**Remote control toy robot: product brief**

**Who and why**
- Children from three years. They want a robot that moves, talks, shoots and grabs; parents want it safe and rechargeable.
- 100,000 a year. Factory cost aim: €12, without handset and carton.

**What it does**
- Humanoid, about 350 mm tall; with arms in any position at most 390 mm.
- Arms hanging and darts loaded, it fits 350 mm wide and 160 mm deep (carton tray).
- At most 1.1 kg.
- Drives at 0.1 m/s or more on hard indoor floors, turns on the spot, and its legs visibly stride. Stands and drives on a 5° slope.
- Arms rise through 90° within 1 s. One hand grips and lifts 20 g.
- The other forearm fires three suction darts, one per command, one a second.
- Speaks, plays music and has lit eyes behind a helmet front that the child opens. The head turns by hand.

**Power and control**
- 3.7 V, 4 W in play, at least 45 minutes a charge, charged by USB-C.
- Works with our existing infrared handset.

**Safety and abuse**
- EN 71-1 and IEC 62115.
- Drops from 850 mm onto a hard floor.
- Children will force the arms: nothing may break.
- Outer trim holds against a 90 N pull, dart tips against 60 N.
- Darts at least 57 mm long, at most 0.08 J each.

**Who makes it**
- We have a toolroom, plastics moulding, blow moulding, painting, printing, sewing and assembly lines. Regular suppliers cover castings, stampings, turned parts, springs, rubber, boards, motors, cells and packaging.

## Design

**Striding without walking**

The first question is what "legs stride" costs. A real step shifts the body over one foot. With feet 43 mm off the middle and 1.1 kg, that is 10.8 N × 0.043 m = 0.46 N·m at a hip, in both legs, plus drives to swing them. Servos of that size don't fit a €12 toy. So the boots roll, and rolling makes the stride.

Each boot has a driven axle at the heel, with two Ø30 wheels, and two free rollers at the toe, 84 mm ahead. On a 5° slope the robot needs 0.94 N, and I allow 0.5 N for rolling: 0.72 N a boot, or 0.011 N·m at a 15 mm radius. I aim for 0.04 N·m.

A 130-size brushed motor runs at 13,000 rpm. A worm at 1:20 and two 12:30 stages make 125:1, so 104 rpm unloaded. At an estimated 83 rpm under load, the robot does π × 0.030 × 83/60 = 0.13 m/s. The worm's lead angle is about 5°, so it holds a standing robot without a brake.

Turning on the spot drags the toe rollers sideways. With a third of the weight on them and friction of 0.25, that takes 3.6 N × 0.25 × 84 mm = 76 N·mm. Each boot's two tyres share an axle and scrub as well: at a friction of 0.8, up to 7.2 N × 0.8 × 14 mm = 81 N·mm. The boots, driven against each other, give 2 × 2.7 N × 43 mm = 230 N·mm. The rollers are acetal, to keep that friction low.

Hips and knees have no motor. When one boot advances, its thigh swings up to 10°. A link 12.5 mm behind the thigh's pins makes a parallelogram, so the sole stays flat. A rocker in the pelvis sends the other thigh back, which keeps the body between the boots. A hip motor would need a fourth gearbox and do nothing that the wheels don't do already.

**Arms that a child will force**

The forearms hang on a fixed 45° elbow, pointing down and forward; that keeps the width inside the tray. Seen from the side, lifting the arms by 90° swings the launcher from 59° below level to 31° above it.

I estimate 85 g for the launcher and 55 g for the claw forearm, both about 77 mm from the shoulder axis, and 20 g in the claw at 138 mm. Together: 0.064 + 0.042 + 0.027 = 0.13 N·m. One motor with the boots' gearbox and a further 11:44 stage, 500:1 in all, should give 0.15 N·m at 125°/s for both arms. A motor in each shoulder would let the arms move separately, but the brief doesn't ask for that, and the cost aim settles it: one drive, and one gearbox design used three times.

The worm would also lock the arm against a child's hand, so each shoulder gear drives its hub through sixteen ratchet teeth. A 16 N spring presses them at a mean radius of 8.5 mm, on flanks of about 35°. Depending on friction, they slip at roughly 0.15 to 0.2 N·m. Past the ends of the travel they don't help: there the hub's acetal lug, 8 × 2.15 mm, meets ribs in the chest. Loaded 4 mm from its root, the lug yields at 65 MPa under about 370 N, or 40 N at the claw. The 1.4 mm ABS rib that stops a raised arm is weaker: taken as a cantilever, loaded over 6.5 mm at 1.2 mm from its root, it yields at 40 MPa under about 70 N, or 8 N at the claw, so it needs webs under it. The motor's current limit puts its peak near 0.25 N·m for both arms, which slips one clutch but not two. If the arms get out of step, the motor lowers them and runs on until both are against their stops.

**Three shots from one small motor**

Three bores lie on an 8.5 mm radius. Pushing a dart in drives back an acetal striker until a catch drops into the dart's neck. The spring has a rate of about 0.23 N/mm and relaxes from 17.5 to 7 mm of compression: ½ × 0.23 × (17.5² − 7²) = 0.03 J.

Three solenoids could pull the catches, but that means three coils and three drivers. Instead one N20 gear motor turns a cam that lifts them in turn. A catch needs about 1.5 N for its spring and up to 2.4 N for friction on its two faces under the striker's 4 N. At a 4.5 mm cam radius that is at most about 0.018 N·m, against 0.045. A 120° step takes 0.4 s at 300°/s, and a leaf switch ends it.

**Skins that are also the frame**

At 100,000 a year I mould nearly everything. Blow-moulded limbs would be cheap hollow bodies, but they have no bosses, ribs or bearing seats inside. Injection-moulded ABS half shells have all three. Most walls are 2 mm and most ribs behind glossy faces 1 mm, so that they leave no sink marks. Bearings and pivots lie on the parting planes where they can, as half-round notches that need no slides. Bosses end in spigots that align the halves.

Materials follow the job:
- Acetal and nylon alternate in the gear trains, because they run well on each other.
- The visor is smoked polycarbonate, so the eyes shine through; the arms' light rings are clear.
- The dart has a polypropylene shaft and a soft TPE cup moulded over it.
- Axles are 2.5 mm hexagon stainless bar: the gears press on without keys.
- The axles turn in greased plastic bores. Ball bearings would add cost at under 110 rpm.

Each ear cap has a Ø13 flange behind the head's wall, in a Ø10.3 hole. A 90 N pull on the 49 mm² of overlap is 1.8 MPa, so the glue to the visor needn't carry it.

**Current, wires and pivots**

A 1 Ah cell holds 3.7 Wh: at 4 W, 55 minutes if emptied, but at 3.5 V the controller asks for a charge. The bridges limit each boot to 0.74 A and the arms to 1 A. The firing motor runs only while the arms stand. With lights and sound the peak is 2.85 A, only 5% under the 3 A fuse, which trips sooner when warm; that margin must be worked out for a warm chest. The battery door has two captive screws, for IEC 62115.

Harnesses are bought with their plugs on, so every hole must pass a plug. The hubs' Ø6.1 bore takes a 5 × 2.8 plug, whose diagonal is 5.7. The thigh's 7 × 5.4 window takes one of 5.8 × 4.5. Leads run close to the pivots with slack, and a tie behind a notched rib in each pod and boot takes the pull. The infrared receivers sit behind two tinted windows in the pelvis.

**Closing it up**

Gearboxes, legs, launcher, claw forearm, head and arm drive are built first. The chest front lies face down and takes the button, main board, front waist half and arm drive. The shoulder pods close round hubs and arms, the head drops into its notch, and the pelvis closes round the legs. Harnesses are plugged while the chest is open; its back goes on last, with four screws. Later, the cell comes out through its door, and everything else in the chest is behind those four screws.

**Against the brief**

- Height: met, 351 mm, and about 353 with the arms raised, of 390 allowed.
- Width and depth: met, about 317 and 137 mm, within 350 and 160.
- Mass: 950 g estimated; to be weighed.
- Speed, stride, turning and slope: the sums allow them; to be tested.
- Arm lift: 0.72 s estimated, with little torque to spare at 20 g; to be tested.
- Grip: the finger spring gives about 0.8 N at the tip, against 0.2 N of weight; to be tested.
- Darts: three, met; 65 mm for at least 57, met; 0.03 J for at most 0.08, met; 0.4 s a shot by the motor's rating, to be tested.
- Run time: 55 minutes at most if play averages 4 W; the 45 need 81% of the cell above 3.5 V, to be tested. The 3.7 V supply and USB-C charging are met.
- Voice, music, lit eyes, opening visor and turning head: provided. Handset reception: to be tested.
- Drops, forced arms, the 60 N and 90 N pulls, and both standards as a whole: to be tested. Arms forced against their stops miss the brief until the chest's stop ribs are stronger. Knee and shin caps rely on glue, whose joint must be worked out for 90 N.
- Cost: not costed; to be priced against €12 before release. Rolling boots, one arm drive, a common gearbox, plain bearings and a single firing motor serve it. Seventy-one screws work against it.

Some weak spots stay open. The heel bar that protects the axle clears the floor by only 1.6 mm, so rugs will catch it. The boots have no clutch: they rely on the tyres spinning and on the current limit. Neither helps when a child twists a wheel, so the gear teeth must be worked out for that. The launcher points about 14° outward, so the child aims by turning the robot. At low friction the two clutches together hold only slightly more than the motor's peak, so the spring must be settled on measured slip before release, and springs and friction need checking in production.

design.py (build123d, millimetres) builds the pieces and their assembly, and ends with product, the parts list, where each made piece names the folder of its shop programs. Its other words: bodies: what moves as one, the first standing still; joins: how the copies of a body hold; joints: a tree, each at 0 in the pose drawn; stops: copies that meet at the end of a range; loops: pins that close a linkage; couples: gears, screws, belts and cables; followers: pushed along until they touch; plucks: bent aside at the tip; rolls: how it runs on the floor; springs: their two ends; cables: drawn only; order: each copy with the way it comes from, and how far; show: about six seconds of the product at work; along: threaded on before the wire is fixed; bends: pressed aside as the other moves; yearly: how many are made in a year; spec: the ratings, loads, sizes and flows of such a product; drives: what moves each axis; tools: tool points with their payload. Part 1 of 4:

FILE: design.py
"""Remote-controlled toy robot with a dart launcher and a claw. Left and right are the robot's own; its left is +x."""

from bisect import bisect
from functools import cache
from itertools import accumulate
from math import acos, atan2, copysign, cos, degrees, hypot, pi, radians, sin, tan

from build123d import *

# The infrared handset, a product of its own, is left out

# ---- Mouldings in general. Each half shell is drawn on its parting plane XY and rises along +Z, the way its mould opens.
WALL, RIB, STOUT_RIB = 2, 1, 1.4  # ribs behind glossy faces are thin, so that they leave no sink marks
DRAFT, RIB_DRAFT, DEEP_DRAFT = 1.5, 0.6, 0.52  # degrees
PLAY = 0.15  # a side, in moulded bearings and seats
ROOT, REACH = 0.5, 45  # a body starts this far below the parting and is trimmed there; ribs run this high and end in the wall
SCREW_D, SCREW_L, SHORT_SCREW_L, PILOT_D, CLEAR_D = 2.6, 8, 6, 2.1, 3  # tapping screws
BOSS_D, WELL_D, WELL_POST_D = 5.3, 5.4, 7.8
SPIGOT, SCREW_SEAT, PILOT_DEPTH = 1.2, 3, 22  # the boss enters the well's post; the head bears this far from the parting; bosses are cored to the wall, or as deep as a core pin stands
GROOVE_W, GROOVE_DEPTH = 1, 0.5  # panel lines
BOARD_T, BOARD_HOLE = 1.2, 2.9
CORD, SQUEEZED = 1.5, 1.2  # friction rings
TIE_BORE, TIE_W, TIE_HEAD, RELIEF_D = 3.2, 2.5, (3.5, 4.5), 3.6  # a cable tie behind a notched rib takes the pull off the solder joints
BACKLASH = 0.06  # off each tooth

# ---- Axes
EAR_Z, NECK_Z, SHOULDER_Z, HIP_Z, KNEE_Z = 318, 289.2, 268, 167, 120
LEG_X = 43.2
NECK_SWING, VISOR_LIFT, ARM_LIFT, HIP_SWING, CLAW_OPEN = 30, 60, 90, 10, 35  # degrees
ARM_START = (94, 266)  # x, z at which the upper arm starts in the pod
ARM_DROP, ARM_TWIST, ARM_BEND = 39, 45, 45  # degrees: below the level, of the bend's plane toward the front, of the bend
ARM_D, ARM_RADIUS, ARM_LEAD = 27.5, 36, 6
ARM_FLARE = (35, 5.5, 11)  # diameter at the pod; where it starts to narrow, and ends
ARM_KEY, ARM_GROOVE, ARM_END = 22, (5, 8), 10  # octagon in the groove at each end

# ---- Head: X across, Y up from the ears' axis
HELMET = [(35, 0), (34.5, 10), (33, 18), (29.5, 24), (22, 29.5), (12, 32.3), (0, 33)]  # x, radius
HELMET_CREASE, VISOR_WALL, HEAD_INSET = 0.6, 1.8, 2.9
VISOR_TILT, VISOR_NOTCH = 43, (21.5, 15, 9.7)  # its lower edge, degrees below the level; half widths and height of the chin's notch
JAW_R, JAW_TOP = (27, 27.6), -14  # at the neck, under the visor
CHIN = [(-28.4, 10, 4.3, 30.5), (-23.5, 8, 3.6, 33), (-14.5, 3.6, 2, 30.5)]  # height, half width at its root, at its front, front
EAR_STEPS, EAR_STEM, EAR_SHOULDER = [(21, 38), (14, 40.5)], 10, 14  # diameter and x of each step
EAR_FLANGE = (13, 1.5, 0.6)  # it is shut in behind the head's wall, and keeps the cap on: diameter, thickness, play
NECK_D, NECK_FLANGE, NECK_LUG, DECK = 17, 24, (2, 15.5), (286.5, 288)
HEAD_SCREWS = [(0, 20.5), (-18, -20.5), (18, -20.5)]
EYE_X, EYE_D, EYE_RING, EYE_LEDS, FACE_SCREWS = 12, 17, 5.6, 8, [(0, -9), (0, 9)]
MASK, MASK_Z, FACE_BOARD = (43, 24, 5), (18.4, 20), (46, 30, 6)  # width, height, cut corners

# ---- Chest: X across, Y the height above the floor. Outlines are x, y and the fullness of the section there.
CHEST = [(0, 304, 2), (15, 302.5, 2), (28, 299, 2.1), (39, 295, 2.3), (48, 289.5, 2.5), (56.5, 281, 2.6), (60, 267, 2.6), (57, 254, 2.6), (51, 244, 2.5), (46, 235, 2.4), (40, 226.5, 2.4), (33, 220, 2.4),
         (18, 213, 2.4), (0, 211, 2.4)]
CHEST_CROWN, CHEST_DEPTH, CHEST_SIDE = (0, 255), 38, 51.5
BREASTPLATE, BREASTPLATE_RISE = [(6.2, 226), (15, 234), (23, 248), (26.5, 260), (27.3, 271), (26.5, 283), (23.5, 294)], 1.1
FLANK_LINE = [(47.5, 283), (43, 278), (37.5, 270.5), (33, 261), (30, 253)]
CREST, BROW = [(17.8, 259.8), (12.5, 272), (0, 278.3)], [(22, 251), (17.8, 258), (9.5, 262.6), (0, 264)]
VENTS = [(33.5, 291.5, 294.3), (39.5, 288.5, 292.2), (45.5, 285, 288.8)]  # x, from, to
BUTTON_Z, BUTTON_D, BUTTON_FRONT, BUTTON_SEAT = 245.5, 23, 41, 33.3
STUD_Z, STUD_D, STUD_FRONT = 222.5, 8.6, 33.5
BACK_DEPTH, PACK, PACK_FRONT = 34, (36, 227.2, 288.2, 6), 38  # the back and its pack: half width, from, to, cut corners
BAY, BAY_Z, BAY_FLOOR, DOOR_LAP, DOOR_T = (49, 30.6), 266, 26, 1.5, 1.8
DOOR_SCREW_X, CELL, CELL_X, CELL_PAD = 28.5, (42, 30, 8), 3.2, (32, 20, 3)
DOOR_SCREW_L, DOOR_SCREW_WAIST, DOOR_HOLE = 12, (1.8, 6.5), 2.2  # captive screws (IEC 62115): the thread cuts through the door, and the waist then floats in it
CELL_PLUG, CELL_PLUG_X = (3.8, 13, 7.5), -22.1  # it lies in a pocket of the bay, so that the cell is changed through the door
CELL_LEAD_HOLE, CELL_LEAD_Z = (4.2, 7.4), 254.8  # in the bay's floor: it passes a 2-way JST EH plug, 3.8 x 7
WAIST_EAR_X, WAIST_EAR_Z, WAIST_EAR = 22.5, (191, 228.5), (12.4, 2.9)  # the waist hangs on four screw posts
CHEST_SCREW = (33, 290.3)
MAIN_BOARD, MAIN_Z, MAIN_FACE, MAIN_HOLES = (62, 45, 3), 255.9, 18.5, (27, 17)
BUTTON_BOARD, BUTTON_FACE, BUTTON_SCREW_X, BUTTON_PLAY, KEY_TRAVEL = (42, 14, 2), 26.6, 17, 0.4, 0.25
POWER_BOARD, POWER_T, POWER_Z, POWER_FACE, USB_X, SWITCH_X = (62, 14, 1), 1.6, 240.5, 30.7, -10, 16
POWER_SCREW_X = (USB_X - 8.5, USB_X + 8.5, SWITCH_X + 8)  # a screw close to each side of the USB socket takes the plug's push
USB_PORT = (9.3, 4.6, 0.5)  # width, height, cut corners: it lies close round an upright USB-C socket, 8.94 x 4.3, whose mouth stands out of it
JST = {"PH": (2, 6), "EH": (2.5, 6), "SH": (1, 4.3)}  # pitch and height; x, y, the direction of the pins and the series of each socket on its board follow
SOCKETS = {"power": (-26.4, -9.3, 180, "EH"), "left boot": (-13, -19, 180, "PH"), "right boot": (13, -19, 180, "PH"), "arms": (-20.1, -19, 180, "PH"), "launcher": (5, 7.8, 0, "SH"),
           "wrist": (-6.2, 12.6, 0, "SH"), "face": (0, 19.3, 0, "PH"), "button": (-7, 7, 180, "PH"), "receiver": (12, 19.3, 0, "PH"), "speaker": (20.1, -19, 180, "PH"), "muzzle": (5, 13.2, 0, "SH")}
FACE_SOCKET, RECEIVER_SOCKET, CELL_SOCKET, POWER_PADS, BUTTON_PADS = (11.5, -9, 180, "PH"), (0, 5.4, 0, "PH"), (28, 0, 90, "EH"), (-28.7, 0, 270), (11.5, 4.6, 0)

# ---- Shoulder drive, along the shoulders' axis from the middle
FINAL_MODULE, PINION_TEETH, SHOULDER_TEETH, FINAL_SHIFT = 0.8, 11, 44, 0.4
CROSS_Z = SHOULDER_Z - FINAL_MODULE * (PINION_TEETH + SHOULDER_TEETH) / 2
BEARING_RIB, PINION_JOURNAL, CROSS_L, CLOSE_PLAY = (42.5, 42.5 + RIB), 6, 88, 0.06  # the play, a side, of bearings that set a mesh
HUB_STEM, HUB_TIP, HUB_JOURNAL, HUB_KEY, HUB_FLANGE, HUB_LUG = 10, 9.6, 15, 13, 22, (4, 18)
HUB_BORE = 6.1  # it passes a 4-way JST SH plug, 5 x 2.8
STEM_END, CLIP_X, GEAR_X, RATCHET_X, KEY_X = 16, (18, 22.5), (33, 34, 39), 40.2, (52, 60.3)
HUB_CLIP = (8, 16, 1)  # DIN 6799: groove, outside, thickness
BRACKET_X, BRACKET_FOOT, BRACKET_SCREW = (19.2, 21, 22.2), 15, (28, 13.5)  # faces of its plate and ring; its foot, before the axis; x of its screws, and their height over and under the axis
RATCHET_TEETH, RATCHET_R = 16, (6.5, 10.8)
CLUTCH_SPRING = dict(wire=1, outer=13.2, active_coils=3, free_length=18, fitted_length=GEAR_X[0] - CLIP_X[1] - HUB_CLIP[2])  # 16 N: an arm slips at about 0.2 N m
LEAF_BODY, LEAF_L, LEAF_PINS, LEAF_BLADE, LEAF_GAP = (3.6, 5, 6), 17, 2.5, (2.5, 0.3), 0.3  # leaf switches
SHOT_LEAF = 0.15  # both leaves of the shot switch are thin, for the long stroke that the cam's ribs give them
END_BODY, END_L, END_BLADE = (3.6, 7.5, 4), 15.5, 0.15  # the two-way switch, whose blade points at the left hub's axis
HUB_FINGER = [(0.4, 4.7), (-1, 3.8), (-0.8, 2.6), (1.4, 2.4), (2.3, 4.1)]  # up, forward: it bends the blade 1 mm at the end of the travel; its slope leads the blade in

# ---- Gearbox, the same in both boots and the chest: X from the axle to the motor, Z along the axle
MODULE, SMALL_TEETH, LARGE_TEETH, WORM_TEETH, SHIFT = 0.5, 12, 30, 20, 0.3
STAGE = MODULE * (SMALL_TEETH + LARGE_TEETH) / 2
WORM_D, WORM_L, WORM_START = 5.5, 10, 2  # at the pitch line
MOTOR_AT = (2 * STAGE + 7.5, (MODULE * WORM_TEETH + WORM_D) / 2)
MOTOR_D, MOTOR_FLATS, MOTOR_L, MOTOR_BOSS, MOTOR_TERMINAL, MOTOR_SHAFT = 20.1, 15.1, 25, 6.1, 6.6, (2, 9)  # size 130
CAPACITOR_LEAD = 3.6  # from the middle of a motor's suppression capacitor to its leads
CASE, CASE_HALF, CASE_WALL = [(-6, -10.4), (55.2, -10.4), (55.2, 19.7), (5, 19.7), (-10.4, 6), (-10.4, -6)], 9.2, 1.5
CASE_SCREWS, CASE_PEGS, PEG_D = [(5.5, 13.9), (33.5, -6.4), (51.3, -6.4)], [(17, 15), (48, 8)], 3
HEX, HEX_MOUTH, OUTPUT_JOURNAL, GEAR_PIN, PRESS = 2.5, 3, 4.8, (2, 16), 0.08
OUTPUT_FACES, MIDDLE_FACES, WORM_WHEEL_FACES = (-5.2, 1.9), (-5.2, 2.5, 6.2), (-1.8, 1.8, 6.2)  # along the axle

# ---- Waist and pelvis. Rows are height, half width, half depth.
WAIST, WAIST_FULL = [(199.7, 35.5, 26.3), (201.4, 35.2, 26), (205, 30.8, 23.8), (211.3, 31.5, 24.1), (212.3, 32.3, 24.7), (221, 33, 25)], 2.4
BULKHEAD_Z, BULKHEAD_HOLE = 214, [(19, -3), (18.6, 12), (10, 12), (9.8, 20), (0, 20)]  # cables and gearbox pass through it
RIVETS, RIVET_D, BUCKLE = [(x, z) for x in (-5.3, 5.3) for z in (206.5, 214.6)], 3, [(3.3, 208.2), (5, 211.2)]
PELVIS = [(150, 19, 12), (152, 27, 18), (158, 33.5, 22.3), (170, 36, 24.6), (186, 36.5, 25.6), (199.5, 35.7, 25.8)]
PELVIS_SIDE, PELVIS_FULL, BELT_Z = 31, 3.2, 185.5
ARMOUR = [(147.5, 28, 12.5), (150, 33.5, 19.5), (157, 37, 24.3), (170, 40, 26.8), (186, 40.5, 27.8), (199, 38.3, 27.6)]
SHIELD = [(0, 198.9), (7, 198.6), (14, 197.2), (21, 195), (27, 194.3), (33, 195), (43, 197), (43, BELT_Z + 0.7), (30.1, BELT_Z + 0.7), (29.7, 181), (25, 176), (20.3, 170.3), (12.6, 157), (7.5, 145), (0, 145)]
WINDOW_AT, WINDOW_SIZE, WINDOW_TILT, WINDOW_Z = (16, 181), (12, 5.6), -17, (23.2, 26.4)
PELVIS_SCREW, PIN_RIB, WIRE_Z = (0, 155.5), (23, 24.2), 158
ROCKER_ARM, ROCKER, ROCKER_PIN, ROCKER_END = 10.5, (12, 5, 3), 4, 34.2  # its height over the hips; widths at its middle and ends, thickness; its three pins; their reach
SPEAKER_Z, SPEAKER_D, SPEAKER_H, SPEAKER_SEAT, STRAP_SEAT, STRAP_R, SPEAKER_PAD = 175, 28, 5, 22, 15, 19, (10, 6, 3)
RECEIVER_BOARD, RECEIVER_Z, RECEIVER_FACE, RECEIVER_SCREW_X = (37, 18, 1), 180, 15.5, 5

# ---- Shoulder pod, the left one
POD = [(88, 315.5, 2.3), (99, 313, 2.3), (106, 306.5, 2.3), (110.5, 298, 2.3), (110.5, 289, 2.3), (106.7, 278, 2.3), (101, 264, 2.4), (91.5, 249, 2.4), (81, 239, 2.4), (68, 234.3, 2.5), (58, 236.5, 2.6),
       (51, 246, 2.8), (46, 268, 3), (51, 291, 2.8), (60.5, 305, 2.6), (73, 312, 2.4)]
POD_CROWN, POD_DEPTH, POD_SIDE = (76, 281), 26.5, 57
COLLAR = [(0, 52.2), (21, 52.2), (22, 54), (24, 54.6), (25, 56.2), (25, 60), (19, 74), (0, 74)]  # radius, x
DISC_AT, DISC_STEPS = (80, 291), [(25, 27), (19, 29.5)]  # diameter, front
DISC_DISH, DISC_BAR = (14, 27.8), (2.8, -45)  # diameter, floor; width, angle
POD_LINE = [(98.3, 295.3), (101.5, 299), (104.5, 302.5)]
POD_SCREWS, POD_RELIEF = [(99, 298), (70, 300), (72, 245.5)], (68, 270)

# ---- Forearms: X toward the body, Y along the arm from the end of the upper arm's bend
LAUNCHER = [(0, 18.5), (1.5, 20), (9, 20.5), (17, 25.5), (28, 27.2), (44, 28.6), (62, 29.2), (69, 30.5), (73, 29.7), (75, 26.5)]  # y, radius
BAND, BAND_RISE = [(-34, 10), (0, 11.5), (12, 13.5), (23, 17), (34, 22), (34, 43), (28, 37.5), (21, 32.5), (11, 28), (0, 26), (-34, 25)], 1.4
HATCH = (53.5, 48, 9.6)  # y of its middle, length round the barrel, width
MUZZLE_R, MUZZLE_END, MUZZLE_BORE, SHROUD_D = (23.5, 22.8), 90, 13, 41
LAUNCHER_SCREWS = [(side * x, y) for side in (-1, 1) for x, y in ((18.5, 30), (25, 62))]
DART_L, DART_D, DART_RING, CUP_D, CUP_SLEEVE, BORE_R, BORE_TURN = 65, 4, 94, 14, (5.6, 12), 8.5, 105
DART_TAIL, DART_NECK, STROKE = 58, (2.4, 61.6, 64.8), 10.5
BREECH_Y, PLATE_Y, BARREL_Y, BARREL_END = 35, 59.5, 64.4, 86  # rear faces
CORE_D, CORE_FLATS, BREECH_D, CORE_SCREW, LIGHT_TURN = 47, 42, 41.6, (17, 33), 60  # radius and angles from the first bore
PLUG_HOLE, PLUG_SLOT = 4.6, (9, 3.6)  # they pass the ring light's 2-way JST SH plug, 3 x 2.8
STRIKER_D, STRIKER_T = 6.4, 1.5
CAM_R, CAM_LIFT, CAM_NOSE, CAM_STEM, CATCH_W, CATCH_END, CATCH_RIM = 3.2, 1.3, 1.6, 4.8, 7.4, 13, 20.5
STRIKER_SPRING = dict(wire=0.4, outer=5.4, active_coils=9, free_length=28, fitted_length=10.5)  # 0.03 J a dart
CATCH_SPRING = dict(wire=0.25, outer=2.5, active_coils=9, free_length=10, fitted_length=CATCH_RIM - CATCH_END)
N20, N20_SHAFT = (12, 10, 9, 15), (3, 2.5, 10)  # width, flats, gearbox, can; diameter, over the flat, length
LIGHT_BOARD, LIGHT_PEG, LIGHT_PAD = (36.5, 25), (15.4, 2), 13  # outside, inside; circle and diameter of its two pegs; angle to its pads
FOREARM = [(-21, -18, 9, 12), (-11, -23.5, 13, 17), (3, -28, 18.7, 22), (17, -30.5, 23, 25.5), (33, -30.7, 24.5, 26.5), (48, -28.7, 23.7, 25.3), (59, -25.3, 22.6, 23.5), (67, -22.7, 22.1, 22.3)]  # y, from, to, height
FOREARM_TOP = [(-40, -24), (-18, -19.5), (-14, -14), (-8, -5.5), (-1, 0.3), (7, 1.6), (14, -0.5), (30, -3)]
ARM_PLATE, ARM_PLATE_RISE = [(-40, 60), (-40, -1), (-24, 2.5), (-24, 14)], 1.8
ARM_PLATE_EDGE = [(-10.5, 17), (-10.3, 24), (-11.5, 31), (-16.5, 40), (-19.7, 49), (-21.5, 58)]
FOREARM_TURN, FOREARM_SCREWS = 45, [(-19, 22), (13, 24), (-15, 50)]  # its seam from the bend's plane
WRIST_R, WRIST_Y = 24.7, (67.1, 76)
HAND_WALL, HAND_STEM, HAND_KEY, HAND_GROOVE = 1.8, 22, 18, (60, 63)
KNUCKLE, KNUCKLE_R, FINGER_SECTOR, FINGER_PIN = (-2, 85), 9, (68, 164), (2, 16)  # the finger's root lies between these angles
PALM, PALM_HALF = [(-13, 76.2), (3, 76.2), (11, 79), (19, 85.5), (13, 92), (7, 89.5), (-9, 82)], 12
THUMB, THUMB_HALF, THUMB_SCREW = [(13, 82), (21, 88), (25.5, 106), (17, 106), (12.5, 91)], (10, 4.5), (11.3, 85.8)  # front, back
FINGER, FINGER_HALF, TONGUE = [(2.3, 97), (0.5, 101.5), (1.3, 107.5), (14.5, 122.5), (8, 126.5), (-5.7, 113), (-9.5, 103), (-14.5, 98), (-16.5, 92.5)], 9.5, 5
FINGER_JOINTS, FINGER_SEAM = [((0.5, 101.5), (-9.5, 103)), ((1.3, 107.5), (-5.7, 113))], 0.35  # the seam along the finger is a small step
FINGER_SPRING_X, FINGER_SPRING = -6.8, dict(wire=0.5, outer=4, active_coils=12, free_length=22, fitted_length=16)

# ---- Legs: X toward the back, Y the height above the floor, Z outward from the leg's seam. Rows are height, from, to, half width, fullness.
THIGH = [(116.5, -18.5, 18.5, 19.3, 4), (120, -20.5, 20.5, 21, 4.5), (132, -21, 21, 21.5, 4.5), (147, -20.7, 20.7, 18.6, 4.5), (170, -19.5, 19.5, 13.3, 4.5), (178, -17, 17, 11, 4.5),
         (182.5, -11.5, 11.5, 9.7, 4.5), (184.5, -5, 5, 8.5, 4.5)]
THIGH_INNER, THIGH_STEP = 21.5, (146.2, 148.6)  # half width; the step that clears the pelvis
THIGH_PAD = [(126.5, 7.2, 5.6, -22.7, -19.5), (156.5, 6.3, 4.7, -22.2, -19), (158.3, 6, 4.4, -20.6, -19)]  # height, half width at its root, at its ridge; ridge, root
THIGH_PLATE, THIGH_PLATE_RISE = (159, 12.5, 21.5), 1.3  # height of its middle, half axes
THIGH_SCREWS, LINK_OFF, LINK_EYE, LINK_HALF = [(-12, 171), (-3, 141)], 12.5, 9, 3  # the link lies this far behind hip and knee
HIP_PIN, KNEE_PIN, LINK_PIN = (5, 105), (4, 40), (5, 24)  # diameter, length; both hip pins run through the pelvis from leg to leg
HIP_SLEEVE, HIP_LUG = (8.4, 4.2), (6.6, 4, 1.8)  # diameter, reach into the pelvis; radius, width and thickness of the lug behind its wall
LEG_PLUG_HOLE = (7, 5.4)  # it passes a 2-way JST PH plug, 5.8 x 4.5
TONGUE_SIDE, TONGUE_HALF = [(-11, 108), (16.5, 108), (16.6, 122.5), (13, 127), (-4, 128.5), (-11, 121)], 14
KNEE_CAP, SHIN_CAP = (24, 15, 5), (22, 13, 7.5)  # diameter, that of its face, height
CAP_SPIGOT, CAP_SOCKET, CAP_BOSS = (10.4, 7.4, 4), 4.5, 13.6  # outside, inside, length; its socket is deeper, for glue and gate
KNEE_CAP_SEAT, SHIN_CAP_Z, SHIN_CAP_SEAT = 21.8, 71, 29
SHIN = [(30, -46, 46, 33.3, 3.2), (50, -45, 43, 33.3, 3), (65, -36.5, 37.5, 32, 2.7), (82, -30, 31, 29, 2.6), (95, -26, 26.5, 25.6, 2.6), (108, -22.3, 22.5, 22, 2.8), (112.5, -20.5, 21, 20.8, 3)]
SHIN_PANEL, SHIN_PANEL_RISE = [(-9, 106), (-13, 95), (-17, 80), (-23, 62), (-29, 36)], 1  # its front edge; the rear one is its mirror image
FOOT = [(3, -78, 50, 35.3, -38), (6, -79.5, 51, 36.5, -38), (33, -78, 50, 36.8, -38), (44.5, -65, 46, 32, -34), (52, -45.5, 38, 24, -28)]  # the last figure: where it is widest
FOOT_FULL = (2.3, 4.5)  # toe, heel
TOE_BAND, TOE_BAND_RISE = [(-90, 33.6), (-50, 33.6), (-40, 37), (-48, 44), (-90, 44)], 0.8
GUARD = [(88.5, 2.4, 1.2, -31, -26), (95.5, 10.5, 4.6, -35, -22.5), (103, 14.5, 4.7, -34.6, -18.5), (114, 16.5, 4.8, -33.4, -17), (124, 11, 6, -27.5, -20)]
GUARD_BACK = [(-23, 112.2), (0, 112.2), (0, 130), (-24.7, 130)]
INSTEP, INSTEP_RIBS = [(49, 10.5, 6.5, -49.5, -38), (61.5, 10.3, 6.3, -42.5, -33), (66, 7, 5, -37.3, -32)], (56, 58.5, 61, 63.5, 65.6)
LADDER, LADDER_HALF = [(-50.2, 49), (-43.1, 61.9), (-37.9, 66.6), (-35.8, 68.4)], 4.5  # a ribbed strip that stands on the instep
BUMPER = [(3.1, 22, 19.5, -79.6, -72), (9.5, 15, 12.5, -80.8, -74), (10.7, 14, 12, -79.4, -74)]
BOOT_SCREWS = [(-22.5, 82), (-70, 19.5), (19, 82), (33, 45), (14, 103)]
BOOT_RELIEF = (-9, 92)
AXLE_AT, WHEEL_D, TYRE_T, WHEEL_Z, AXLE_L = (28, 15), 30, 2.5, (10, 18), 36
TYRE_STRETCH, RIM_RIDGE = 0.04, (2, 0.7)  # a ridge round the wheel lies in a groove of the tyre: width, height
HEEL_BAR = (1.6, 4, 16)  # it meets the floor before a landing overloads the axle: height over the floor, length, half width
ROLLER_AT, ROLLER_PIN = (-56, 10), (3, 60)
SOLE, SOLE_Y, SOLE_FLANGE = (-68, 43, 22), (2.8, 4.5), (-42, 12, 5.7, 7.1)  # from, to, half width; its faces; from, to and faces of its flanges


# ======== Shapes that the mouldings are built from

def slope(angle):
    return tan(radians(angle))


def polar(radius, angle):
    return radius * cos(radians(angle)), radius * sin(radians(angle))


def both_sides(half):
    """An outline from its right half."""
    return [*half, *[(-p[0], *p[1:]) for p in half[::-1] if p[0]]]


def grown(points, by):
    """A polygon with its sides moved out."""
    ahead, out = [*points[1:], points[0]], []
    way = copysign(1, sum(p[0] * q[1] - q[0] * p[1] for p, q in zip(points, ahead)))
    normals = [Vector(q[1] - p[1], p[0] - q[0]).normalized() * way for p, q in zip(points, ahead)]
    for p, a, b in zip(points, [normals[-1], *normals], normals):
        shift = (a + b) * (by / (1 + a.dot(b)))
        out.append((p[0] + shift.X, p[1] + shift.Y))
    return out


def curve(points, count=12):
    """Points at even steps on a spline."""
    line = Edge.make_spline([Vector(p) for p in points])
    return [((p := line @ (k / count)).X, p.Y) for k in range(count + 1)]


def prism(points, z0, z1, draft=0.0):
    """A polygon at z0, carried to z1; it grows on the way by the draft."""
    low, high = [(*p, z0) for p in points], [(*p, z1) for p in grown(points, abs(z1 - z0) * slope(draft))]
    sides = [[low[k - 1], low[k], high[k], high[k - 1]] for k in range(len(points))]
    return Solid(Shell([Face(Wire.make_polygon(corners)) for corners in (low, high, *sides)]))


def slab(x0, x1, y0, y1, z0, z1, draft=0.0):
    return prism([(x0, y0), (x1, y0), (x1, y1), (x0, y1)], z0, z1, draft)


def post(x, y, d, z0, z1, draft=0.0):
    """A round of diameter d at z0, carried to z1; it grows on the way by the draft."""
    base, high = Plane((x, y, z0), x_dir=(0.6, 0.8, 0), z_dir=(0, 0, z1 - z0)), abs(z1 - z0)
    return Solid.make_cone(d / 2, d / 2 + high * slope(draft), high, base) if draft else Solid.make_cylinder(d / 2, high, base)


def turned(profile, axis="Z", at=(0, 0)):
    """A profile of (radius, place along the axis), revolved about Z, or about X or Y through a point of the parting plane."""
    solid = Solid.revolve(Face(Wire.make_polygon([(r, 0, along) for r, along in profile])), 360, Axis.Z)
    ways = {"Z": ((1, 0, 0), (0, 0, 1)), "X": ((0, 0, -1), (1, 0, 0)), "Y": ((0, 0, -1), (0, 1, 0))}[axis]
    return Plane((*at, 0), *ways) * solid


def rod(d, start, end, axis, at=(0, 0)):
    return turned([(0, start), (d / 2, start), (d / 2, end), (0, end)], axis, at)


def polygon(corners, across_flats, turn=0):
    return [polar(across_flats / 2 / cos(pi / corners), turn + 360 * k / corners) for k in range(corners)]


def dome(outline, crown, height, inset=0.0):
    """A smooth body over an outline of (x, y, fullness), lofted through its contour lines up to the crown; inset moves its skin inward."""
    rim, count, wires = Edge.make_spline([Vector(x, y) for x, y, _ in outline], periodic=True), 40, []
    fullness = lambda p: sum(n / (0.1 + hypot(p.X - x, p.Y - y)) ** 3 for x, y, n in outline) / sum(1 / (0.1 + hypot(p.X - x, p.Y - y)) ** 3 for x, y, _ in outline)
    spots = [(rim @ (k / count), rim % (k / count)) for k in range(count)]
    spokes = [(p + Vector(t.Y, -t.X) * inset - Vector(crown), fullness(p)) for p, t in spots]
    for f in (0, 0.2, 0.39, 0.56, 0.7, 0.81, 0.89, 0.945, 0.978, 0.994, 0.9995):
        z, points = f * (height - inset + ROOT) - ROOT, []
        for spoke, n in spokes:
            n += (2.3 - n) * f ** 6
            points.append(Vector(*crown, z) + spoke * ((1 - f ** n) ** (1 / n) * (1 - z * slope(DRAFT) / spoke.length)))
        wires.append(Wire([Edge.make_spline(points, periodic=True, parameters=list(range(count + 1)))]))
    return Solid.make_loft(wires)


def arch(y, x0, x1, height, n, widest, root, lean):
    """Half a section across Y, from x0 over its widest point to x1. n: 2 an ellipse, 5 nearly square."""
    fine = []
    for k in range(201):
        end, power = (x1, n[1]) if k < 100 else (x0, n[0])
        rise = abs(sin(k * pi / 200)) ** (2 / power) if 0 < k < 200 else 0
        reach = (abs(end - widest) - slope(DRAFT) * height * rise) * abs(cos(k * pi / 200)) ** (2 / power)
        z = rise * (height + root) - root
        fine.append(Vector(widest + copysign(reach, end - widest), y + lean * z, z))
    run = [0, *accumulate((b - a).length for a, b in zip(fine, fine[1:]))]
    spots = [(bisect(run, s := run[-1] * k / 18) - 1, s) for k in range(1, 18)]
    points = [fine[0], *(fine[i] + (fine[i + 1] - fine[i]) * ((s - run[i]) / (run[i + 1] - run[i])) for i, s in spots), fine[-1]]
    ways = [Vector(-slope(DRAFT), way * lean, way).normalized() * (run[-1] / 18) for way in (1, -1)]
    return Wire([Edge.make_spline(points, ways, parameters=list(range(19)), scale=False), Edge.make_line(points[-1], points[0])])


def even(rows, count=14):
    """Rows at even steps, on curves that pass through the given ones and never overshoot them."""
    steps = [hypot(b[0] - a[0], max(abs(v - u) for u, v in zip(a[1:4], b[1:4]))) for a, b in zip(rows, rows[1:])]
    rates = [[(v - u) / h for u, v in zip(a, b)] for a, b, h in zip(rows, rows[1:], steps)]
    slopes = [rates[0], *([2 * p * q / (p + q) if p * q > 0 else 0 for p, q in zip(a, b)] for a, b in zip(rates, rates[1:])), rates[-1]]
    for i in range(count):
        s, k = i * sum(steps) / (count - 1), 0
        while k < len(steps) - 1 and s > steps[k]:
            s, k = s - steps[k], k + 1
        t, h = s / steps[k], steps[k]
        yield [(1 + 2 * t) * (1 - t) ** 2 * a + t * (1 - t) ** 2 * h * p + t * t * (3 - 2 * t) * b + t * t * (t - 1) * h * q for a, b, p, q in zip(rows[k], rows[k + 1], slopes[k], slopes[k + 1])]


def body(rows, inset=0.0, root=ROOT, ruled=False, lean=(1, -1), closed=(1, 1)):
    """Half a body along Y through rows (y, x0, x1, height, fullness at x0, at x1, widest x); its end faces lean in for draft."""
    rows, moved = [list(r) for r in (rows if ruled else even(rows))], []
    for k, r in enumerate(rows):
        a, b = rows[max(k - 1, 0)], rows[min(k + 1, len(rows) - 1)]
        tilt = [atan2(b[i] - a[i], b[0] - a[0]) for i in (1, 2, 3)]
        along = inset * sin(tilt[2] / 2 + (tilt[1] - tilt[0]) / 4)
        across = [(inset - way * along * sin(t)) / cos(t) for t, way in zip(tilt, (-1, 1, 1))]
        moved.append([r[0] + along, r[1] + across[0], r[2] - across[1], r[3] - across[2], *r[4:]])
    for end, inner, way, shut in ((0, 1, 1, closed[0]), (-1, -2, -1, closed[1])):
        y = rows[end][0] + way * inset * (1 if shut else -0.3)
        while (moved[inner][0] - y) * way < 0.5:
            del moved[end]
        share = (y - moved[end][0]) / (moved[inner][0] - moved[end][0])
        moved[end] = [u + (v - u) * share for u, v in zip(moved[end], moved[inner])]
    leans = [slope(1) * (lean[0] + (lean[1] - lean[0]) * (r[0] - moved[0][0]) / (moved[-1][0] - moved[0][0])) for r in moved]
    return Solid.make_loft([arch(*r[:4], r[4:6], r[6], root, k) for r, k in zip(moved, leans)], ruled=ruled)


def centred(rows, n):
    """Rows for body() from (y, half width, height)."""
    return [(y, -half, half, height, n, n, 0) for y, half, height in rows]


def plain(rows, n=None):
    """Rows for body() from (y, x0, x1, height, fullness)."""
    return [(*r[:4], n or r[4], n or r[4], (r[1] + r[2]) / 2) for r in rows]


def facets(rows, inset=0.0):
    """A faceted boss across a leg's seam, from rows (y, half width at its root, at its ridge, x of the ridge, x of the root); its end faces lean in for draft."""
    wires = []
    for k, (y, wide, narrow, ridge, root) in enumerate(rows):
        way = (k == 0) - (k == len(rows) - 1)
        corners = [(root, -1), (root - 0.03 * wide, wide - inset), (ridge + inset + 0.05 * narrow, narrow - 0.6 * inset), (ridge + inset, -1)]
        wires.append(Wire.make_polygon([(x, y + way * (inset + z * slope(DRAFT)), z) for x, z in corners]))
    return Solid.make_loft(wires, ruled=True)


def between(half, inset=0.0):
    """The room between two drafted side faces at x = -half and half."""
    return slab(inset - half, half - inset, -100, 400, -2, REACH + 5, -1)


def above(z=0.0):
    return slab(-200, 200, -100, 400, z, 100)


def one(shape):
    """The solid that a boolean leaves."""
    return max(shape.solids(), key=lambda s: s.volume)


def rib(x0, x1, y0, y1, z0=-1.0):
    """A rib that hangs from the inside of a shell down to z0."""
    return slab(x0, x1, y0, y1, z0, REACH, DEEP_DRAFT)


def tube(x, y, d, bore, z0, deep=REACH):
    """A hollow post that hangs from the inside of a shell down to z0."""
    return post(x, y, d, z0, REACH, RIB_DRAFT).cut(post(x, y, bore, z0 - 0.01, min(z0 + deep, REACH + 1), -RIB_DRAFT))


def band(y0, y1, draft=-0.8):
    """The room between two faces square to Y, which lean together as they rise."""
    return slab(-60, 60, y0, y1, -1, 32, draft)


def bevelled(points, height, inset=0.0, bevel=1.2):
    """A drafted block over a polygon, with its top edges bevelled."""
    lean = height * slope(1)
    rings = [(-1, inset), (height - bevel - 0.4 * inset, inset + lean), (height - inset, inset + lean + bevel - 0.6 * inset)] if bevel > inset else [(-1, inset), (height - inset, inset + lean)]
    return Solid.make_loft([Wire.make_polygon([(*p, z) for p in grown(points, -by)]) for z, by in rings], ruled=True)


def key_notch(corners, across_flats, start, end, axis, at=(0, 0)):
    """A hexagon or octagon along X or Y, with two corners on the parting."""
    ways = {"X": ((0, 1, 0), (1, 0, 0)), "Y": ((1, 0, 0), (0, 1, 0))}[axis]
    return Plane((*at, 0), *ways) * prism(polygon(corners, across_flats), start, end)


def stadium(length, width, count=6):
    ends = [polar(width / 2, -90 + 180 * k / count) for k in range(count + 1)]
    return [(way * (x + (length - width) / 2), way * y) for way in (1, -1) for x, y in ends]


def level(skin, x, y):
    """How high a skin stands over a point of the parting."""
    return max((p.Z for p, _ in skin.find_intersection_points(Axis((x, y, 0), (0, 0, 1)))), default=0)


def panel_line(skin, points, width=GROOVE_W, depth=GROOVE_DEPTH):
    """The cutter of a V groove that follows a line over a skin."""
    wires = []
    for k, p in enumerate(points):
        along = (Vector(points[min(k + 1, len(points) - 1)]) - Vector(points[max(k - 1, 0)])).normalized()
        a, b = (Vector(p) + Vector(along.Y, -along.X) * (side * width) for side in (1, -1))
        middle, rise = level(skin, *p), (level(skin, a.X, a.Y) - level(skin, b.X, b.Y)) / 2
        sunk = depth * hypot(1, rise / width)
        wires.append(Wire.make_polygon([(*p, middle - sunk), (a.X, a.Y, middle + rise + sunk), (b.X, b.Y, middle - rise + sunk)]))
    return Solid.make_loft(wires)


def panel(skin, lifted, strokes, bevel):
    """A raised panel with a bevelled edge: the part of the lifted skin inside an outline of strokes."""
    points = [p for stroke in strokes for p in stroke[:-1]]
    starts = [0, *accumulate(len(stroke) - 1 for stroke in strokes)]
    foot = [(*p, level(skin, *p) - 0.2) for p in grown(points, bevel)]
    crest = [(*p, level(lifted, *p) + 0.2) for p in points]
    rings = [[(x, y, 1) for x, y, _ in foot], foot, crest, [(x, y, REACH) for x, y, _ in crest]]
    wires = [Wire([Edge.make_spline([Vector(p) for p in [*ring, ring[0]][a:b + 1]], parameters=list(range(b - a + 1))) for a, b in zip(starts, starts[1:])]) for ring in rings]
    return one(lifted & Solid.make_loft(wires, ruled=True))


def bosses(places, z0=-1.0, d=BOSS_D, deep=PILOT_DEPTH):
    """Bosses for tapping screws."""
    return [tube(x, y, d, PILOT_D, z0, deep) for x, y in places]


def fins(places, angles=(0, 90, 180, 270)):
    """Ribs that stand out from bosses."""
    return [Pos(x, y) * Rot(0, 0, angle) * rib(BOSS_D / 2 - 0.6, WELL_POST_D / 2 - 0.05, -RIB / 2, RIB / 2) for x, y in places for angle in angles]


def relief_post(place):
    """A rib square to X, with a fin that stiffens it; leads pass through a notch at its foot."""
    return [place * rib(-RIB / 2, RIB / 2, -4.5, 4.5), place * rib(-4, 4, -RIB / 2, RIB / 2, RELIEF_D - 0.4)]


def relief_notch(place):
    return place * rod(RELIEF_D, -RIB, RIB, "X")


def spigots(places):
    """The ends of the bosses, which stand out of the parting and set the two halves to each other."""
    return [Pos(x, y) * turned([(PILOT_D / 2 + 0.1, -SPIGOT), (BOSS_D / 2 - 0.45, -SPIGOT), (BOSS_D / 2 - 0.15, 0.3 - SPIGOT), (BOSS_D / 2 - 0.15, 0), (PILOT_D / 2 + 0.1, 0)]) for x, y in places]


def well_posts(places):
    return [post(x, y, WELL_POST_D, -1, REACH, RIB_DRAFT) for x, y in places]


def wells(places):
    """Screw wells, each with the socket for a spigot under its floor."""
    socket, mouth = BOSS_D / 2 - 0.05, WELL_D / 2 + REACH * slope(RIB_DRAFT)
    profile = [(0, -1), (socket + 0.06, -1), (socket, SPIGOT + 0.1), (CLEAR_D / 2, SPIGOT + 0.1), (CLEAR_D / 2 - 0.03, SCREW_SEAT), (WELL_D / 2, SCREW_SEAT), (mouth, REACH), (0, REACH)]
    return [Pos(x, y) * turned(profile) for x, y in places]


def pair(x, y):
    return [(-x, y), (x, y)]


def gear_outline(teeth, module, shift=0.0, thinned=BACKLASH):
    """Involute teeth of 20 degrees; the first one points along X."""
    pitch = module * teeth / 2
    base, tip, root = pitch * cos(radians(20)), pitch + module * (0.95 + shift), pitch - module * (1.25 - shift)
    involute = lambda r: tan(acos(base / r)) - acos(base / r)
    half = lambda r: degrees((module * (pi / 2 + 2 * shift * slope(20)) - thinned) / (2 * pitch) + involute(pitch) - involute(max(r, base)))
    low, edges = max(base, root), []
    for k in range(teeth):
        at = lambda r, side, k=k: Vector(polar(r, 360 * k / teeth + side * half(r)))
        for side in (-1, 1):
            edges.append(Edge.make_three_point_arc(at(low, side), at(low + 0.45 * (tip - low), side), at(tip, side)))
            if root < low:
                edges.append(Edge.make_line(at(root, side), at(low, side)))
        edges += [Edge.make_line(at(tip, -1), at(tip, 1)), Edge.make_line(at(root, 1), at(root, -1, k + 1))]
    return Face(Wire(edges))


def teeth(z0, z1, *gear):
    return Solid.extrude(Pos(0, 0, z0) * gear_outline(*gear), (0, 0, z1 - z0))


# ======== Head. In all bodies, inset 0 is the skin and inset WALL the room inside.

def helmet(inset, crease=0.0):
    """The barrel about the ears' axis that visor and head share."""
    p = [Vector(x, 0, -r) for x, r in grown([(HELMET[0][0] + 0.5, -10), *HELMET[1:], *[(-x, r) for x, r in HELMET[-2:0:-1]], (-HELMET[0][0] - 0.5, -10)], -inset)[:7]]
    p[0], step = Vector(HELMET[0][0] - inset, 0, 0), Vector(-crease / 2, 0, -crease)
    flip = lambda v: Vector(-v.X, 0, v.Z)
    side = [Edge.make_line(p[0], p[1]), Edge.make_spline(p[1:5]), *([Edge.make_line(p[4], p[4] + step)] if crease else [])]
    crown = Edge.make_three_point_arc(p[4] + step, p[6] + Vector(0, 0, -crease / 2), flip(p[4] + step))
    return Solid.revolve(Face(Wire([*side, crown, *(e.mirror(Plane.YZ) for e in side), Edge.make_line(flip(p[0]), p[0])])), 360, Axis.X)


@cache
def head_skin(inset):
    foot = NECK_Z - EAR_Z
    jaw = turned([(0, foot - 1), (JAW_R[0] - inset, foot - 1), (JAW_R[1] - inset, JAW_TOP - inset / 2), (20 - inset, JAW_TOP + 3), (0, JAW_TOP + 3)], "Y")
    return one(helmet(HEAD_INSET + inset).fuse(jaw) & band(foot + inset, 40))


def neck():
    flange = DECK[0] - PLAY - EAR_Z
    return [rod(NECK_D, flange - 1, NECK_Z - EAR_Z + 1, "Y"), one(rod(NECK_FLANGE, flange - 3, flange + 1, "Y") & band(flange - WALL, flange))]


def head_notches():
    return [rod(NECK_D - 2 * WALL, DECK[0] - EAR_Z - 5, -20, "Y"), rod(EAR_STEM + 2 * PLAY, -40, 40, "X")]


def chin():
    base = JAW_R[0] - 2.3
    rows = [[(-root, y, base), (-half, y, front), (half, y, front), (root, y, base)] for y, root, half, front in CHIN]
    leans = (1, 0, -1)
    return Solid.make_loft([Wire.make_polygon([(x, y + lean * slope(DRAFT) * (z - base), z) for x, y, z in row]) for lean, row in zip(leans, rows)], ruled=True)


def chin_pocket():
    return prism([(-4, CHIN[0][0] + 2.4), (4, CHIN[0][0] + 2.4), (1.6, CHIN[1][0] + 3.5), (-1.6, CHIN[1][0] + 3.5)], 20, 29.5, -3)


def eye_holes():
    return [post(x, y, EYE_D, MASK_Z[1] - 6, 32, -1) for x, y in pair(EYE_X, 0)]


def make_head_front():
    with BuildPart() as shell:
        add([head_skin(0), chin(), *neck()])
        add(above(), mode=Mode.INTERSECT)
        add(head_skin(WALL).cut(*bosses(HEAD_SCREWS), *bosses(FACE_SCREWS, MASK_Z[1])), mode=Mode.SUBTRACT)
        add([*head_notches(), chin_pocket(), *eye_holes()], mode=Mode.SUBTRACT)
        add(spigots(HEAD_SCREWS))
    return shell.part


@cache
def head_back():
    flange, stop = DECK[0] - PLAY - EAR_Z, VISOR_LIFT - VISOR_TILT
    visor_stop = [(-r * sin(radians(stop)), r * cos(radians(stop))) for r in (29, 32.6)]
    with BuildPart() as shell:
        add([head_skin(0), *neck(), slab(-NECK_LUG[0], NECK_LUG[0], flange - WALL + 0.3, flange - 0.3, NECK_LUG[1], NECK_D / 2, 1)])
        add(Plane.YZ * prism([*visor_stop, (-12, 30.8), (-12.3, 26.7)], -4, 4))
        add(above(), mode=Mode.INTERSECT)
        add(head_skin(WALL).cut(*well_posts(HEAD_SCREWS)), mode=Mode.SUBTRACT)
        add([*head_notches(), *wells(HEAD_SCREWS)], mode=Mode.SUBTRACT)
    return shell.part


def make_head_back():
    return head_back().mirror(Plane.XY)


def visor_notches():
    wide, narrow, high = VISOR_NOTCH
    return [Plane.XZ * prism([(-wide - 0.7, -1), (wide + 0.7, -1), (narrow, high), (-narrow, high)], 15, 40), rod(EAR_SHOULDER + 0.1, -40, 40, "X")]


def make_visor():
    with BuildPart() as visor:
        add(helmet(0, HELMET_CREASE))
        add(above(), mode=Mode.INTERSECT)
        add(helmet(VISOR_WALL), mode=Mode.SUBTRACT)
        add(visor_notches(), mode=Mode.SUBTRACT)
    return visor.part


def ear_seat():
    """Where the ear's shoulder presses its friction ring."""
    return HELMET[0][0] - HEAD_INSET - 0.3 + SQUEEZED


def ear_flange():
    """The two faces of the flange at the end of the ear's stem."""
    _, thick, play = EAR_FLANGE
    face = ear_seat() - SQUEEZED - WALL - play
    return face - thick, face


def make_ear_cap():
    (wide, step), (narrow, end) = EAR_STEPS
    side = lambda r: HELMET[0][0] - r * (HELMET[0][0] - HELMET[1][0]) / HELMET[1][1] + 0.02
    stem, shoulder, flange, (foot, face) = EAR_STEM / 2, EAR_SHOULDER / 2, EAR_FLANGE[0] / 2, ear_flange()
    with BuildPart() as ear:
        with BuildSketch(Plane.XZ):
            Polygon((stem - 1.4, foot), (flange - 0.5, foot), (flange, foot + 0.5), (flange, face), (stem, face), (stem, ear_seat()), (shoulder, ear_seat()), (shoulder, side(shoulder)), (wide / 2, side(wide / 2)),
                    (wide / 2 - 0.1, step - 0.8), (wide / 2 - 0.9, step), (narrow / 2, step), (narrow / 2 - 0.1, end - 0.7), (narrow / 2 - 0.8, end), (0, end), (0, end - WALL), (stem - 1.55, end - WALL), align=None)
        revolve(axis=Axis.Z)
    return ear.part


def plate(size, thickness, holes=(), notches=()):
    """A plate with cut corners, holes (x, y, diameter) and notches (x, y, width, height)."""
    with BuildPart() as part:
        with BuildSketch() as outline:
            Rectangle(*size[:2])
            chamfer(outline.vertices(), size[2])
            for x, y, d in holes:
                with Locations((x, y)):
                    Circle(d / 2, mode=Mode.SUBTRACT)
            for x, y, *notch in notches:
                with Locations((x, y)):
                    Rectangle(*notch, mode=Mode.SUBTRACT)
        extrude(amount=thickness)
    return part.part


def eye_leds():
    """The LEDs of both eyes, as mirror images."""
    return [(side * (EYE_X + x), y) for side in (1, -1) for x, y in (polar(EYE_RING, 360 * k / EYE_LEDS) for k in range(EYE_LEDS))]


def make_eye_mask():
    return plate(MASK, MASK_Z[1] - MASK_Z[0], [*[(*p, CLEAR_D) for p in FACE_SCREWS], *[(*p, 3.1) for p in eye_leds()]])


def make_face_board():
    return plate(FACE_BOARD, BOARD_T, [(*p, BOARD_HOLE) for p in FACE_SCREWS])


# ======== Chest

@cache
def chest_dome(inset, front):
    return dome(both_sides(CHEST), CHEST_CROWN, CHEST_DEPTH if front else BACK_DEPTH, inset)


@cache
def chest_skin(inset, front):
    skin = one(chest_dome(inset, front) & between(CHEST_SIDE, inset))
    if front:
        return skin
    half, low, high, cut = PACK
    outline = both_sides([(half - cut, low), (half, low + cut), (half, high - cut), (half - cut, high)])
    edge = [Wire.make_polygon([(*p, z) for p in grown(outline, by - inset)]) for z, by in ((12, 1.2), (PACK_FRONT - 1.5 - 0.4 * inset, 0), (PACK_FRONT - inset, -1.5 + 0.6 * inset))]
    return one(skin.fuse(Solid.make_loft(edge, ruled=True)))


CHEST_TOP_SCREWS, CHEST_LOW_SCREWS, PELVIS_TOP_SCREWS = pair(*CHEST_SCREW), pair(WAIST_EAR_X, WAIST_EAR_Z[1]), pair(WAIST_EAR_X, WAIST_EAR_Z[0])
MAIN_SCREWS = [(x, MAIN_Z + way * MAIN_HOLES[1]) for x in (-MAIN_HOLES[0], MAIN_HOLES[0]) for way in (-1, 1)]
BRACKET_SCREWS = [place for way in (-1, 1) for place in pair(BRACKET_SCREW[0], SHOULDER_Z + way * BRACKET_SCREW[1])]

def chest_ribs(front):
    """The neck's deck, the bearing ribs with the arms' stops, and the gearbox's cradle."""
    ribs = [rib(-32, 32, DECK[0], DECK[1] + 0.3)]
    cradle, seat = CROSS_Z - CASE_PEGS[0][0], (-CASE[0][1] if front else CASE[2][1]) + PLAY
    ribs.append(rib(-CASE_HALF - 1, CASE_HALF + 1, cradle - RIB / 2, cradle + RIB / 2, seat))
    fork = rib(CASE_HALF + 0.5, CASE_HALF + 0.5 + STOUT_RIB, cradle - 3.6, cradle + 3.6, seat - 9)
    if not front:  # the forks take the gearbox's pegs
        fork = fork.cut(slab(0, 20, cradle - PEG_D / 2 - 0.2, cradle + PEG_D / 2 + 0.2, seat - 9.1, CASE_PEGS[0][1] + PEG_D / 2 + 0.2, -1))
    low, high = CROSS_Z - 7, SHOULDER_Z + HUB_LUG[1]
    stops = [(y, HUB_LUG[0]) for y in (high - 4.5, high)] if front else [(SHOULDER_Z - HUB_LUG[0], HUB_FLANGE / 2 + 0.5)]
    side = [fork, rib(*BEARING_RIB, low, high), *(rib(BEARING_RIB[0], CHEST_SIDE, y, y + RIB + 0.2) for y in (low, high - 4.5 - STOUT_RIB)), *(rib(RATCHET_X, BEARING_RIB[1], y - STOUT_RIB, y, z) for y, z in stops)]
    if not front:
        reach = hypot(*NECK_LUG) * sin(atan2(*NECK_LUG) + radians(NECK_SWING)) + 0.03
        side.append(rib(reach, reach + 2, DECK[0] - WALL, DECK[0] + 1, 9.5))  # the neck's stop; it stands clear of the cell's bay
    return [*ribs, *side, *(r.mirror(Plane.YZ) for r in side)]


def chest_notches():
    _, half, depth = WAIST[-1]
    waist = body(centred([(205, half + PLAY, depth + PLAY), (WAIST[-1][0] + 0.6, half + PLAY, depth + PLAY)], WAIST_FULL), ruled=True)
    head = one(turned([(0, DECK[0]), (JAW_R[1] + 1.3, DECK[0]), (JAW_R[1] + 1.3, 296), (JAW_R[1] + 7.3, 304), (0, 315)], "Y") & band(DECK[1], 310))
    # A hub runs in the side wall and in its bracket; the rib between them takes its thrust, and bears only when the arm is forced.
    hubs = [rod(HUB_JOURNAL + play, side * x0, side * x1, "X", (0, SHOULDER_Z)) for side in (-1, 1) for play, x0, x1 in ((0.4, 41.9, 46), (0.2, 46, 55))]
    chin_room = one(Pos(0, 0, 7) * rod(2 * JAW_R[0], DECK[0], 312, "Y") & band(DECK[1] + 0.05, 310))
    ring_ramp = Plane.YZ * prism([(DECK[1] - 0.7, -1), (DECK[1] + 0.2, -1), (DECK[1] + 0.2, 3)], -NECK_FLANGE / 2, NECK_FLANGE / 2)  # it leads the neck's friction ring in
    return [waist, head, chin_room, ring_ramp, rod(NECK_D + 2 * PLAY, DECK[0] - 2, DECK[1] + 2, "Y"), *hubs, rod(PINION_JOURNAL + 2 * CLOSE_PLAY, -46, 46, "X", (0, CROSS_Z))]


def chest_windows():
    return [post(0, BUTTON_Z, BUTTON_D + 0.6, BUTTON_SEAT - 1, 42, -1), post(0, BUTTON_Z, BUTTON_D + 3.7, BUTTON_SEAT, 28, 2), post(0, STUD_Z + 0.4, STUD_D - 3.4, 22, STUD_FRONT - WALL, -2)]


def make_chest_front():
    skin, lifted = chest_dome(0, True), chest_dome(-BREASTPLATE_RISE, True)
    flank, flip = curve(BREASTPLATE, 8), lambda points: [(-x, y) for x, y in points]
    collar = curve([flank[-1], (0, DECK[1] + 4), *flip(flank[-1:])], 6)
    over_stud = [(x, STUD_Z + y) for x, y in (polar(hypot(flank[0][0], flank[0][1] - STUD_Z), angle) for angle in (120, 90, 60))]
    breastplate = panel(skin, lifted, [flank, collar, flip(flank)[::-1], curve([*flip(flank[:1]), *over_stud, flank[0]], 6)], 1.5)
    lines = [curve(FLANK_LINE, 6), *[curve([(x, low), (x - 0.3, high)], 3) for x, low, high in VENTS]]
    lines = [panel_line(skin, line) for line in lines]
    lines += [*(line.mirror(Plane.YZ) for line in lines), *(panel_line(lifted, curve(both_sides(line))) for line in (CREST, BROW))]
    stud = Pos(0, STUD_Z) * turned([(0, 24), (STUD_D / 2 + 0.2, 24), (STUD_D / 2, STUD_FRONT - 0.8), (STUD_D / 2 - 0.8, STUD_FRONT), (0, STUD_FRONT)])
    inside = [*chest_ribs(True), *bosses(CHEST_TOP_SCREWS + CHEST_LOW_SCREWS), *fins(CHEST_LOW_SCREWS), *bosses(MAIN_SCREWS, MAIN_FACE + BOARD_T), *bosses(pair(BUTTON_SCREW_X, BUTTON_Z), BUTTON_FACE),
              *bosses(BRACKET_SCREWS, BRACKET_FOOT), post(0, BUTTON_Z, BUTTON_D + 3.3, BUTTON_SEAT, REACH, 1)]
    with BuildPart() as shell:
        add(chest_skin(0, True))
        add(breastplate)
        add(stud)
        add(above(), mode=Mode.INTERSECT)
        add(lines, mode=Mode.SUBTRACT)
        add(chest_skin(WALL, True).cut(*inside), mode=Mode.SUBTRACT)
        add([*chest_notches(), *chest_windows()], mode=Mode.SUBTRACT)
        add(spigots(CHEST_TOP_SCREWS + CHEST_LOW_SCREWS))
    return shell.part


def bay(by=0.0):
    """The cell's bay, open to the back."""
    return slab(-BAY[0] / 2 - by, BAY[0] / 2 + by, BAY_Z - BAY[1] / 2 - by, BAY_Z + BAY[1] / 2 + by, BAY_FLOOR - by, REACH, 1)


def door_outline(by=0.0):
    x, y, ear = BAY[0] / 2 + DOOR_LAP, BAY[1] / 2 + DOOR_LAP, DOOR_SCREW_X + 3.6
    return grown(both_sides([(x - 1, -y), (x, 1 - y), (x, -6), (ear - 2, -4), (ear, -2), (ear, 2), (ear - 2, 4), (x, 6), (x, y - 1), (x - 1, y)]), by)


def door_seat(by=0.0):
    return Pos(0, BAY_Z) * prism(door_outline(PLAY + by), PACK_FRONT - DOOR_T - by, REACH, 1)


def door_pilots(by=0.0):
    """Each is counterbored as deep as the screw's waist, so that one screw comes free while the other is tight."""
    step, floor = PACK_FRONT - DOOR_SCREW_WAIST[1], PACK_FRONT - DOOR_SCREW_L - 0.8 - by
    profile = [(0, floor), (PILOT_D / 2 - 0.06, floor), (PILOT_D / 2, step - by), (CLEAR_D / 2, step - by), (CLEAR_D / 2 + 0.06, PACK_FRONT - 1), (0, PACK_FRONT - 1)]
    return [Pos(x, y) * turned([(r and r + by / 2, z) for r, z in profile]) for x, y in pair(DOOR_SCREW_X, BAY_Z)]


@cache
def chest_back():
    screws, cell_end = CHEST_TOP_SCREWS + CHEST_LOW_SCREWS, CELL_X - CELL[0] / 2
    end = PACK_FRONT - DOOR_SCREW_L - 2.2
    door_bosses = [post(x, y, BOSS_D, end, REACH, 1) for x, y in pair(DOOR_SCREW_X, BAY_Z)]
    door_ribs = [rib(x - 5, x + 5, y - STOUT_RIB / 2, y + STOUT_RIB / 2, end + 1) for x, y in pair(DOOR_SCREW_X - 1, BAY_Z)]
    door_ribs += [rib(x - 1.5, x + 1.5, y - 2.2, y + 2.2, end + 1) for x, y in pair(DOOR_SCREW_X - 2.5, BAY_Z)]
    inside = [*chest_ribs(False), *well_posts(screws), bay(1.7), door_seat(1.5), *door_bosses, *door_ribs, *bosses([(x, POWER_Z) for x in POWER_SCREW_X], POWER_FACE)]
    wide, high, cut = USB_PORT[0] / 2, USB_PORT[1] / 2, USB_PORT[2]
    slot_x, slot_y = CELL_LEAD_HOLE[0] / 2, CELL_LEAD_HOLE[1] / 2
    usb = both_sides([(wide - cut, -high), (wide, cut - high), (wide, high - cut), (wide - cut, high)])
    ports = [Pos(USB_X, POWER_Z) * prism(usb, PACK_FRONT - 3, REACH), slab(SWITCH_X - 3, SWITCH_X + 3, POWER_Z - 1.6, POWER_Z + 1.6, PACK_FRONT - 3, REACH),
             Pos(CELL_PLUG_X, CELL_LEAD_Z) * slab(-slot_x, slot_x, -slot_y, slot_y, BAY_FLOOR - 3, BAY_FLOOR + 1)]  # USB-C socket, slide switch, the cell's leads
    with BuildPart() as shell:
        add(chest_skin(0, False))
        add(above(), mode=Mode.INTERSECT)
        add(chest_skin(WALL, False).cut(*inside), mode=Mode.SUBTRACT)
        add(chest_notches(), mode=Mode.SUBTRACT)
        add([*wells(screws), bay(), door_seat(), *door_pilots(), *ports], mode=Mode.SUBTRACT)
        add(slab(cell_end - 0.3 - STOUT_RIB, cell_end - 0.3, BAY_Z - BAY[1] / 2 - 0.5, BAY_Z + 7, BAY_FLOOR, BAY_FLOOR + CELL[2] - 0.5, -1))  # it keeps the cell from its plug
    return shell.part


def make_chest_back():
    return chest_back().mirror(Plane.XY)


def make_battery_door():
    with BuildPart() as door:
        add(prism(door_outline(), 0, DOOR_T, -2))
        with Locations(pair(DOOR_SCREW_X, 0)):
            Hole(DOOR_HOLE / 2)
    return door.part


def make_power_button():
    r, flange, edge = BUTTON_D / 2, BUTTON_SEAT - BUTTON_PLAY, BUTTON_FRONT - 2.2
    with BuildPart() as button:
        with BuildSketch(Plane.XZ):
            with BuildLine():
                Polyline((r - 0.1, edge), (r, flange), (r + 1.6, flange), (r + 1.6, flange - 1.2), (r - 1.5, flange - 1.2), (r - 1.7, edge - 1.2), (1.8, BUTTON_FRONT - 1.9), (1.6, BUTTON_FACE + 5),
                         (0, BUTTON_FACE + 5), (0, BUTTON_FRONT))
                TangentArc((0, BUTTON_FRONT), (r - 0.1, edge), tangent=(1, 0))
            make_face()
        revolve(axis=Axis.Z)
    return button.part


END_SWITCH = (STEM_END - 2, SHOULDER_Z)  # x, z on the main board
MAIN_NOTCHES = [(side * MAIN_BOARD[0] / 2, SHOULDER_Z - BRACKET_SCREW[1] - MAIN_Z, MAIN_BOARD[0] - 2 * BRACKET_SCREW[0] + BOSS_D + 1, BOSS_D + 1) for side in (-1, 1)]  # round the brackets' bosses


def make_main_board():
    """Its parts face the back, so that its own x is the robot's -x."""
    pins = [(-END_SWITCH[0], END_SWITCH[1] - MAIN_Z + way * LEAF_PINS, 1) for way in (-1, 0, 1)]
    return plate(MAIN_BOARD, BOARD_T, [*[(x, y - MAIN_Z, BOARD_HOLE) for x, y in MAIN_SCREWS], *pins], MAIN_NOTCHES)


def make_button_board():
    return plate(BUTTON_BOARD, BOARD_T, [(*p, BOARD_HOLE) for p in pair(BUTTON_SCREW_X, 0)])


def make_power_board():
    return plate(POWER_BOARD, POWER_T, [(-x, 0, BOARD_HOLE) for x in POWER_SCREW_X])


# ======== Waist and pelvis

def waist_room(inset=WALL):
    (low, *_), _, (_, half, depth), *_, (high, wide, deep) = WAIST
    rows = [(low - 1, WAIST[1][1] - inset - 0.9, WAIST[1][2] - inset - 0.3), (WAIST[2][0] - 0.8, half - inset, depth - inset), (high + 1, wide - inset - 0.2, deep - inset - 0.2)]
    gussets = [slab(WAIST_EAR_X - WAIST_EAR[0] / 2, 40, y0, y1, -2, 30, RIB_DRAFT) for y0, y1 in ((low - 2, low + WALL), (high - WALL, high + 2))]
    bulkhead = slab(-40, 40, BULKHEAD_Z - 0.8, BULKHEAD_Z + 0.8, -2, 30, RIB_DRAFT).cut(Plane.XZ * prism(both_sides(BULKHEAD_HOLE), -BULKHEAD_Z - 3, 3 - BULKHEAD_Z))
    return one(body(centred(rows, WAIST_FULL), root=1, ruled=True).cut(bulkhead, *gussets, *(g.mirror(Plane.YZ) for g in gussets)))
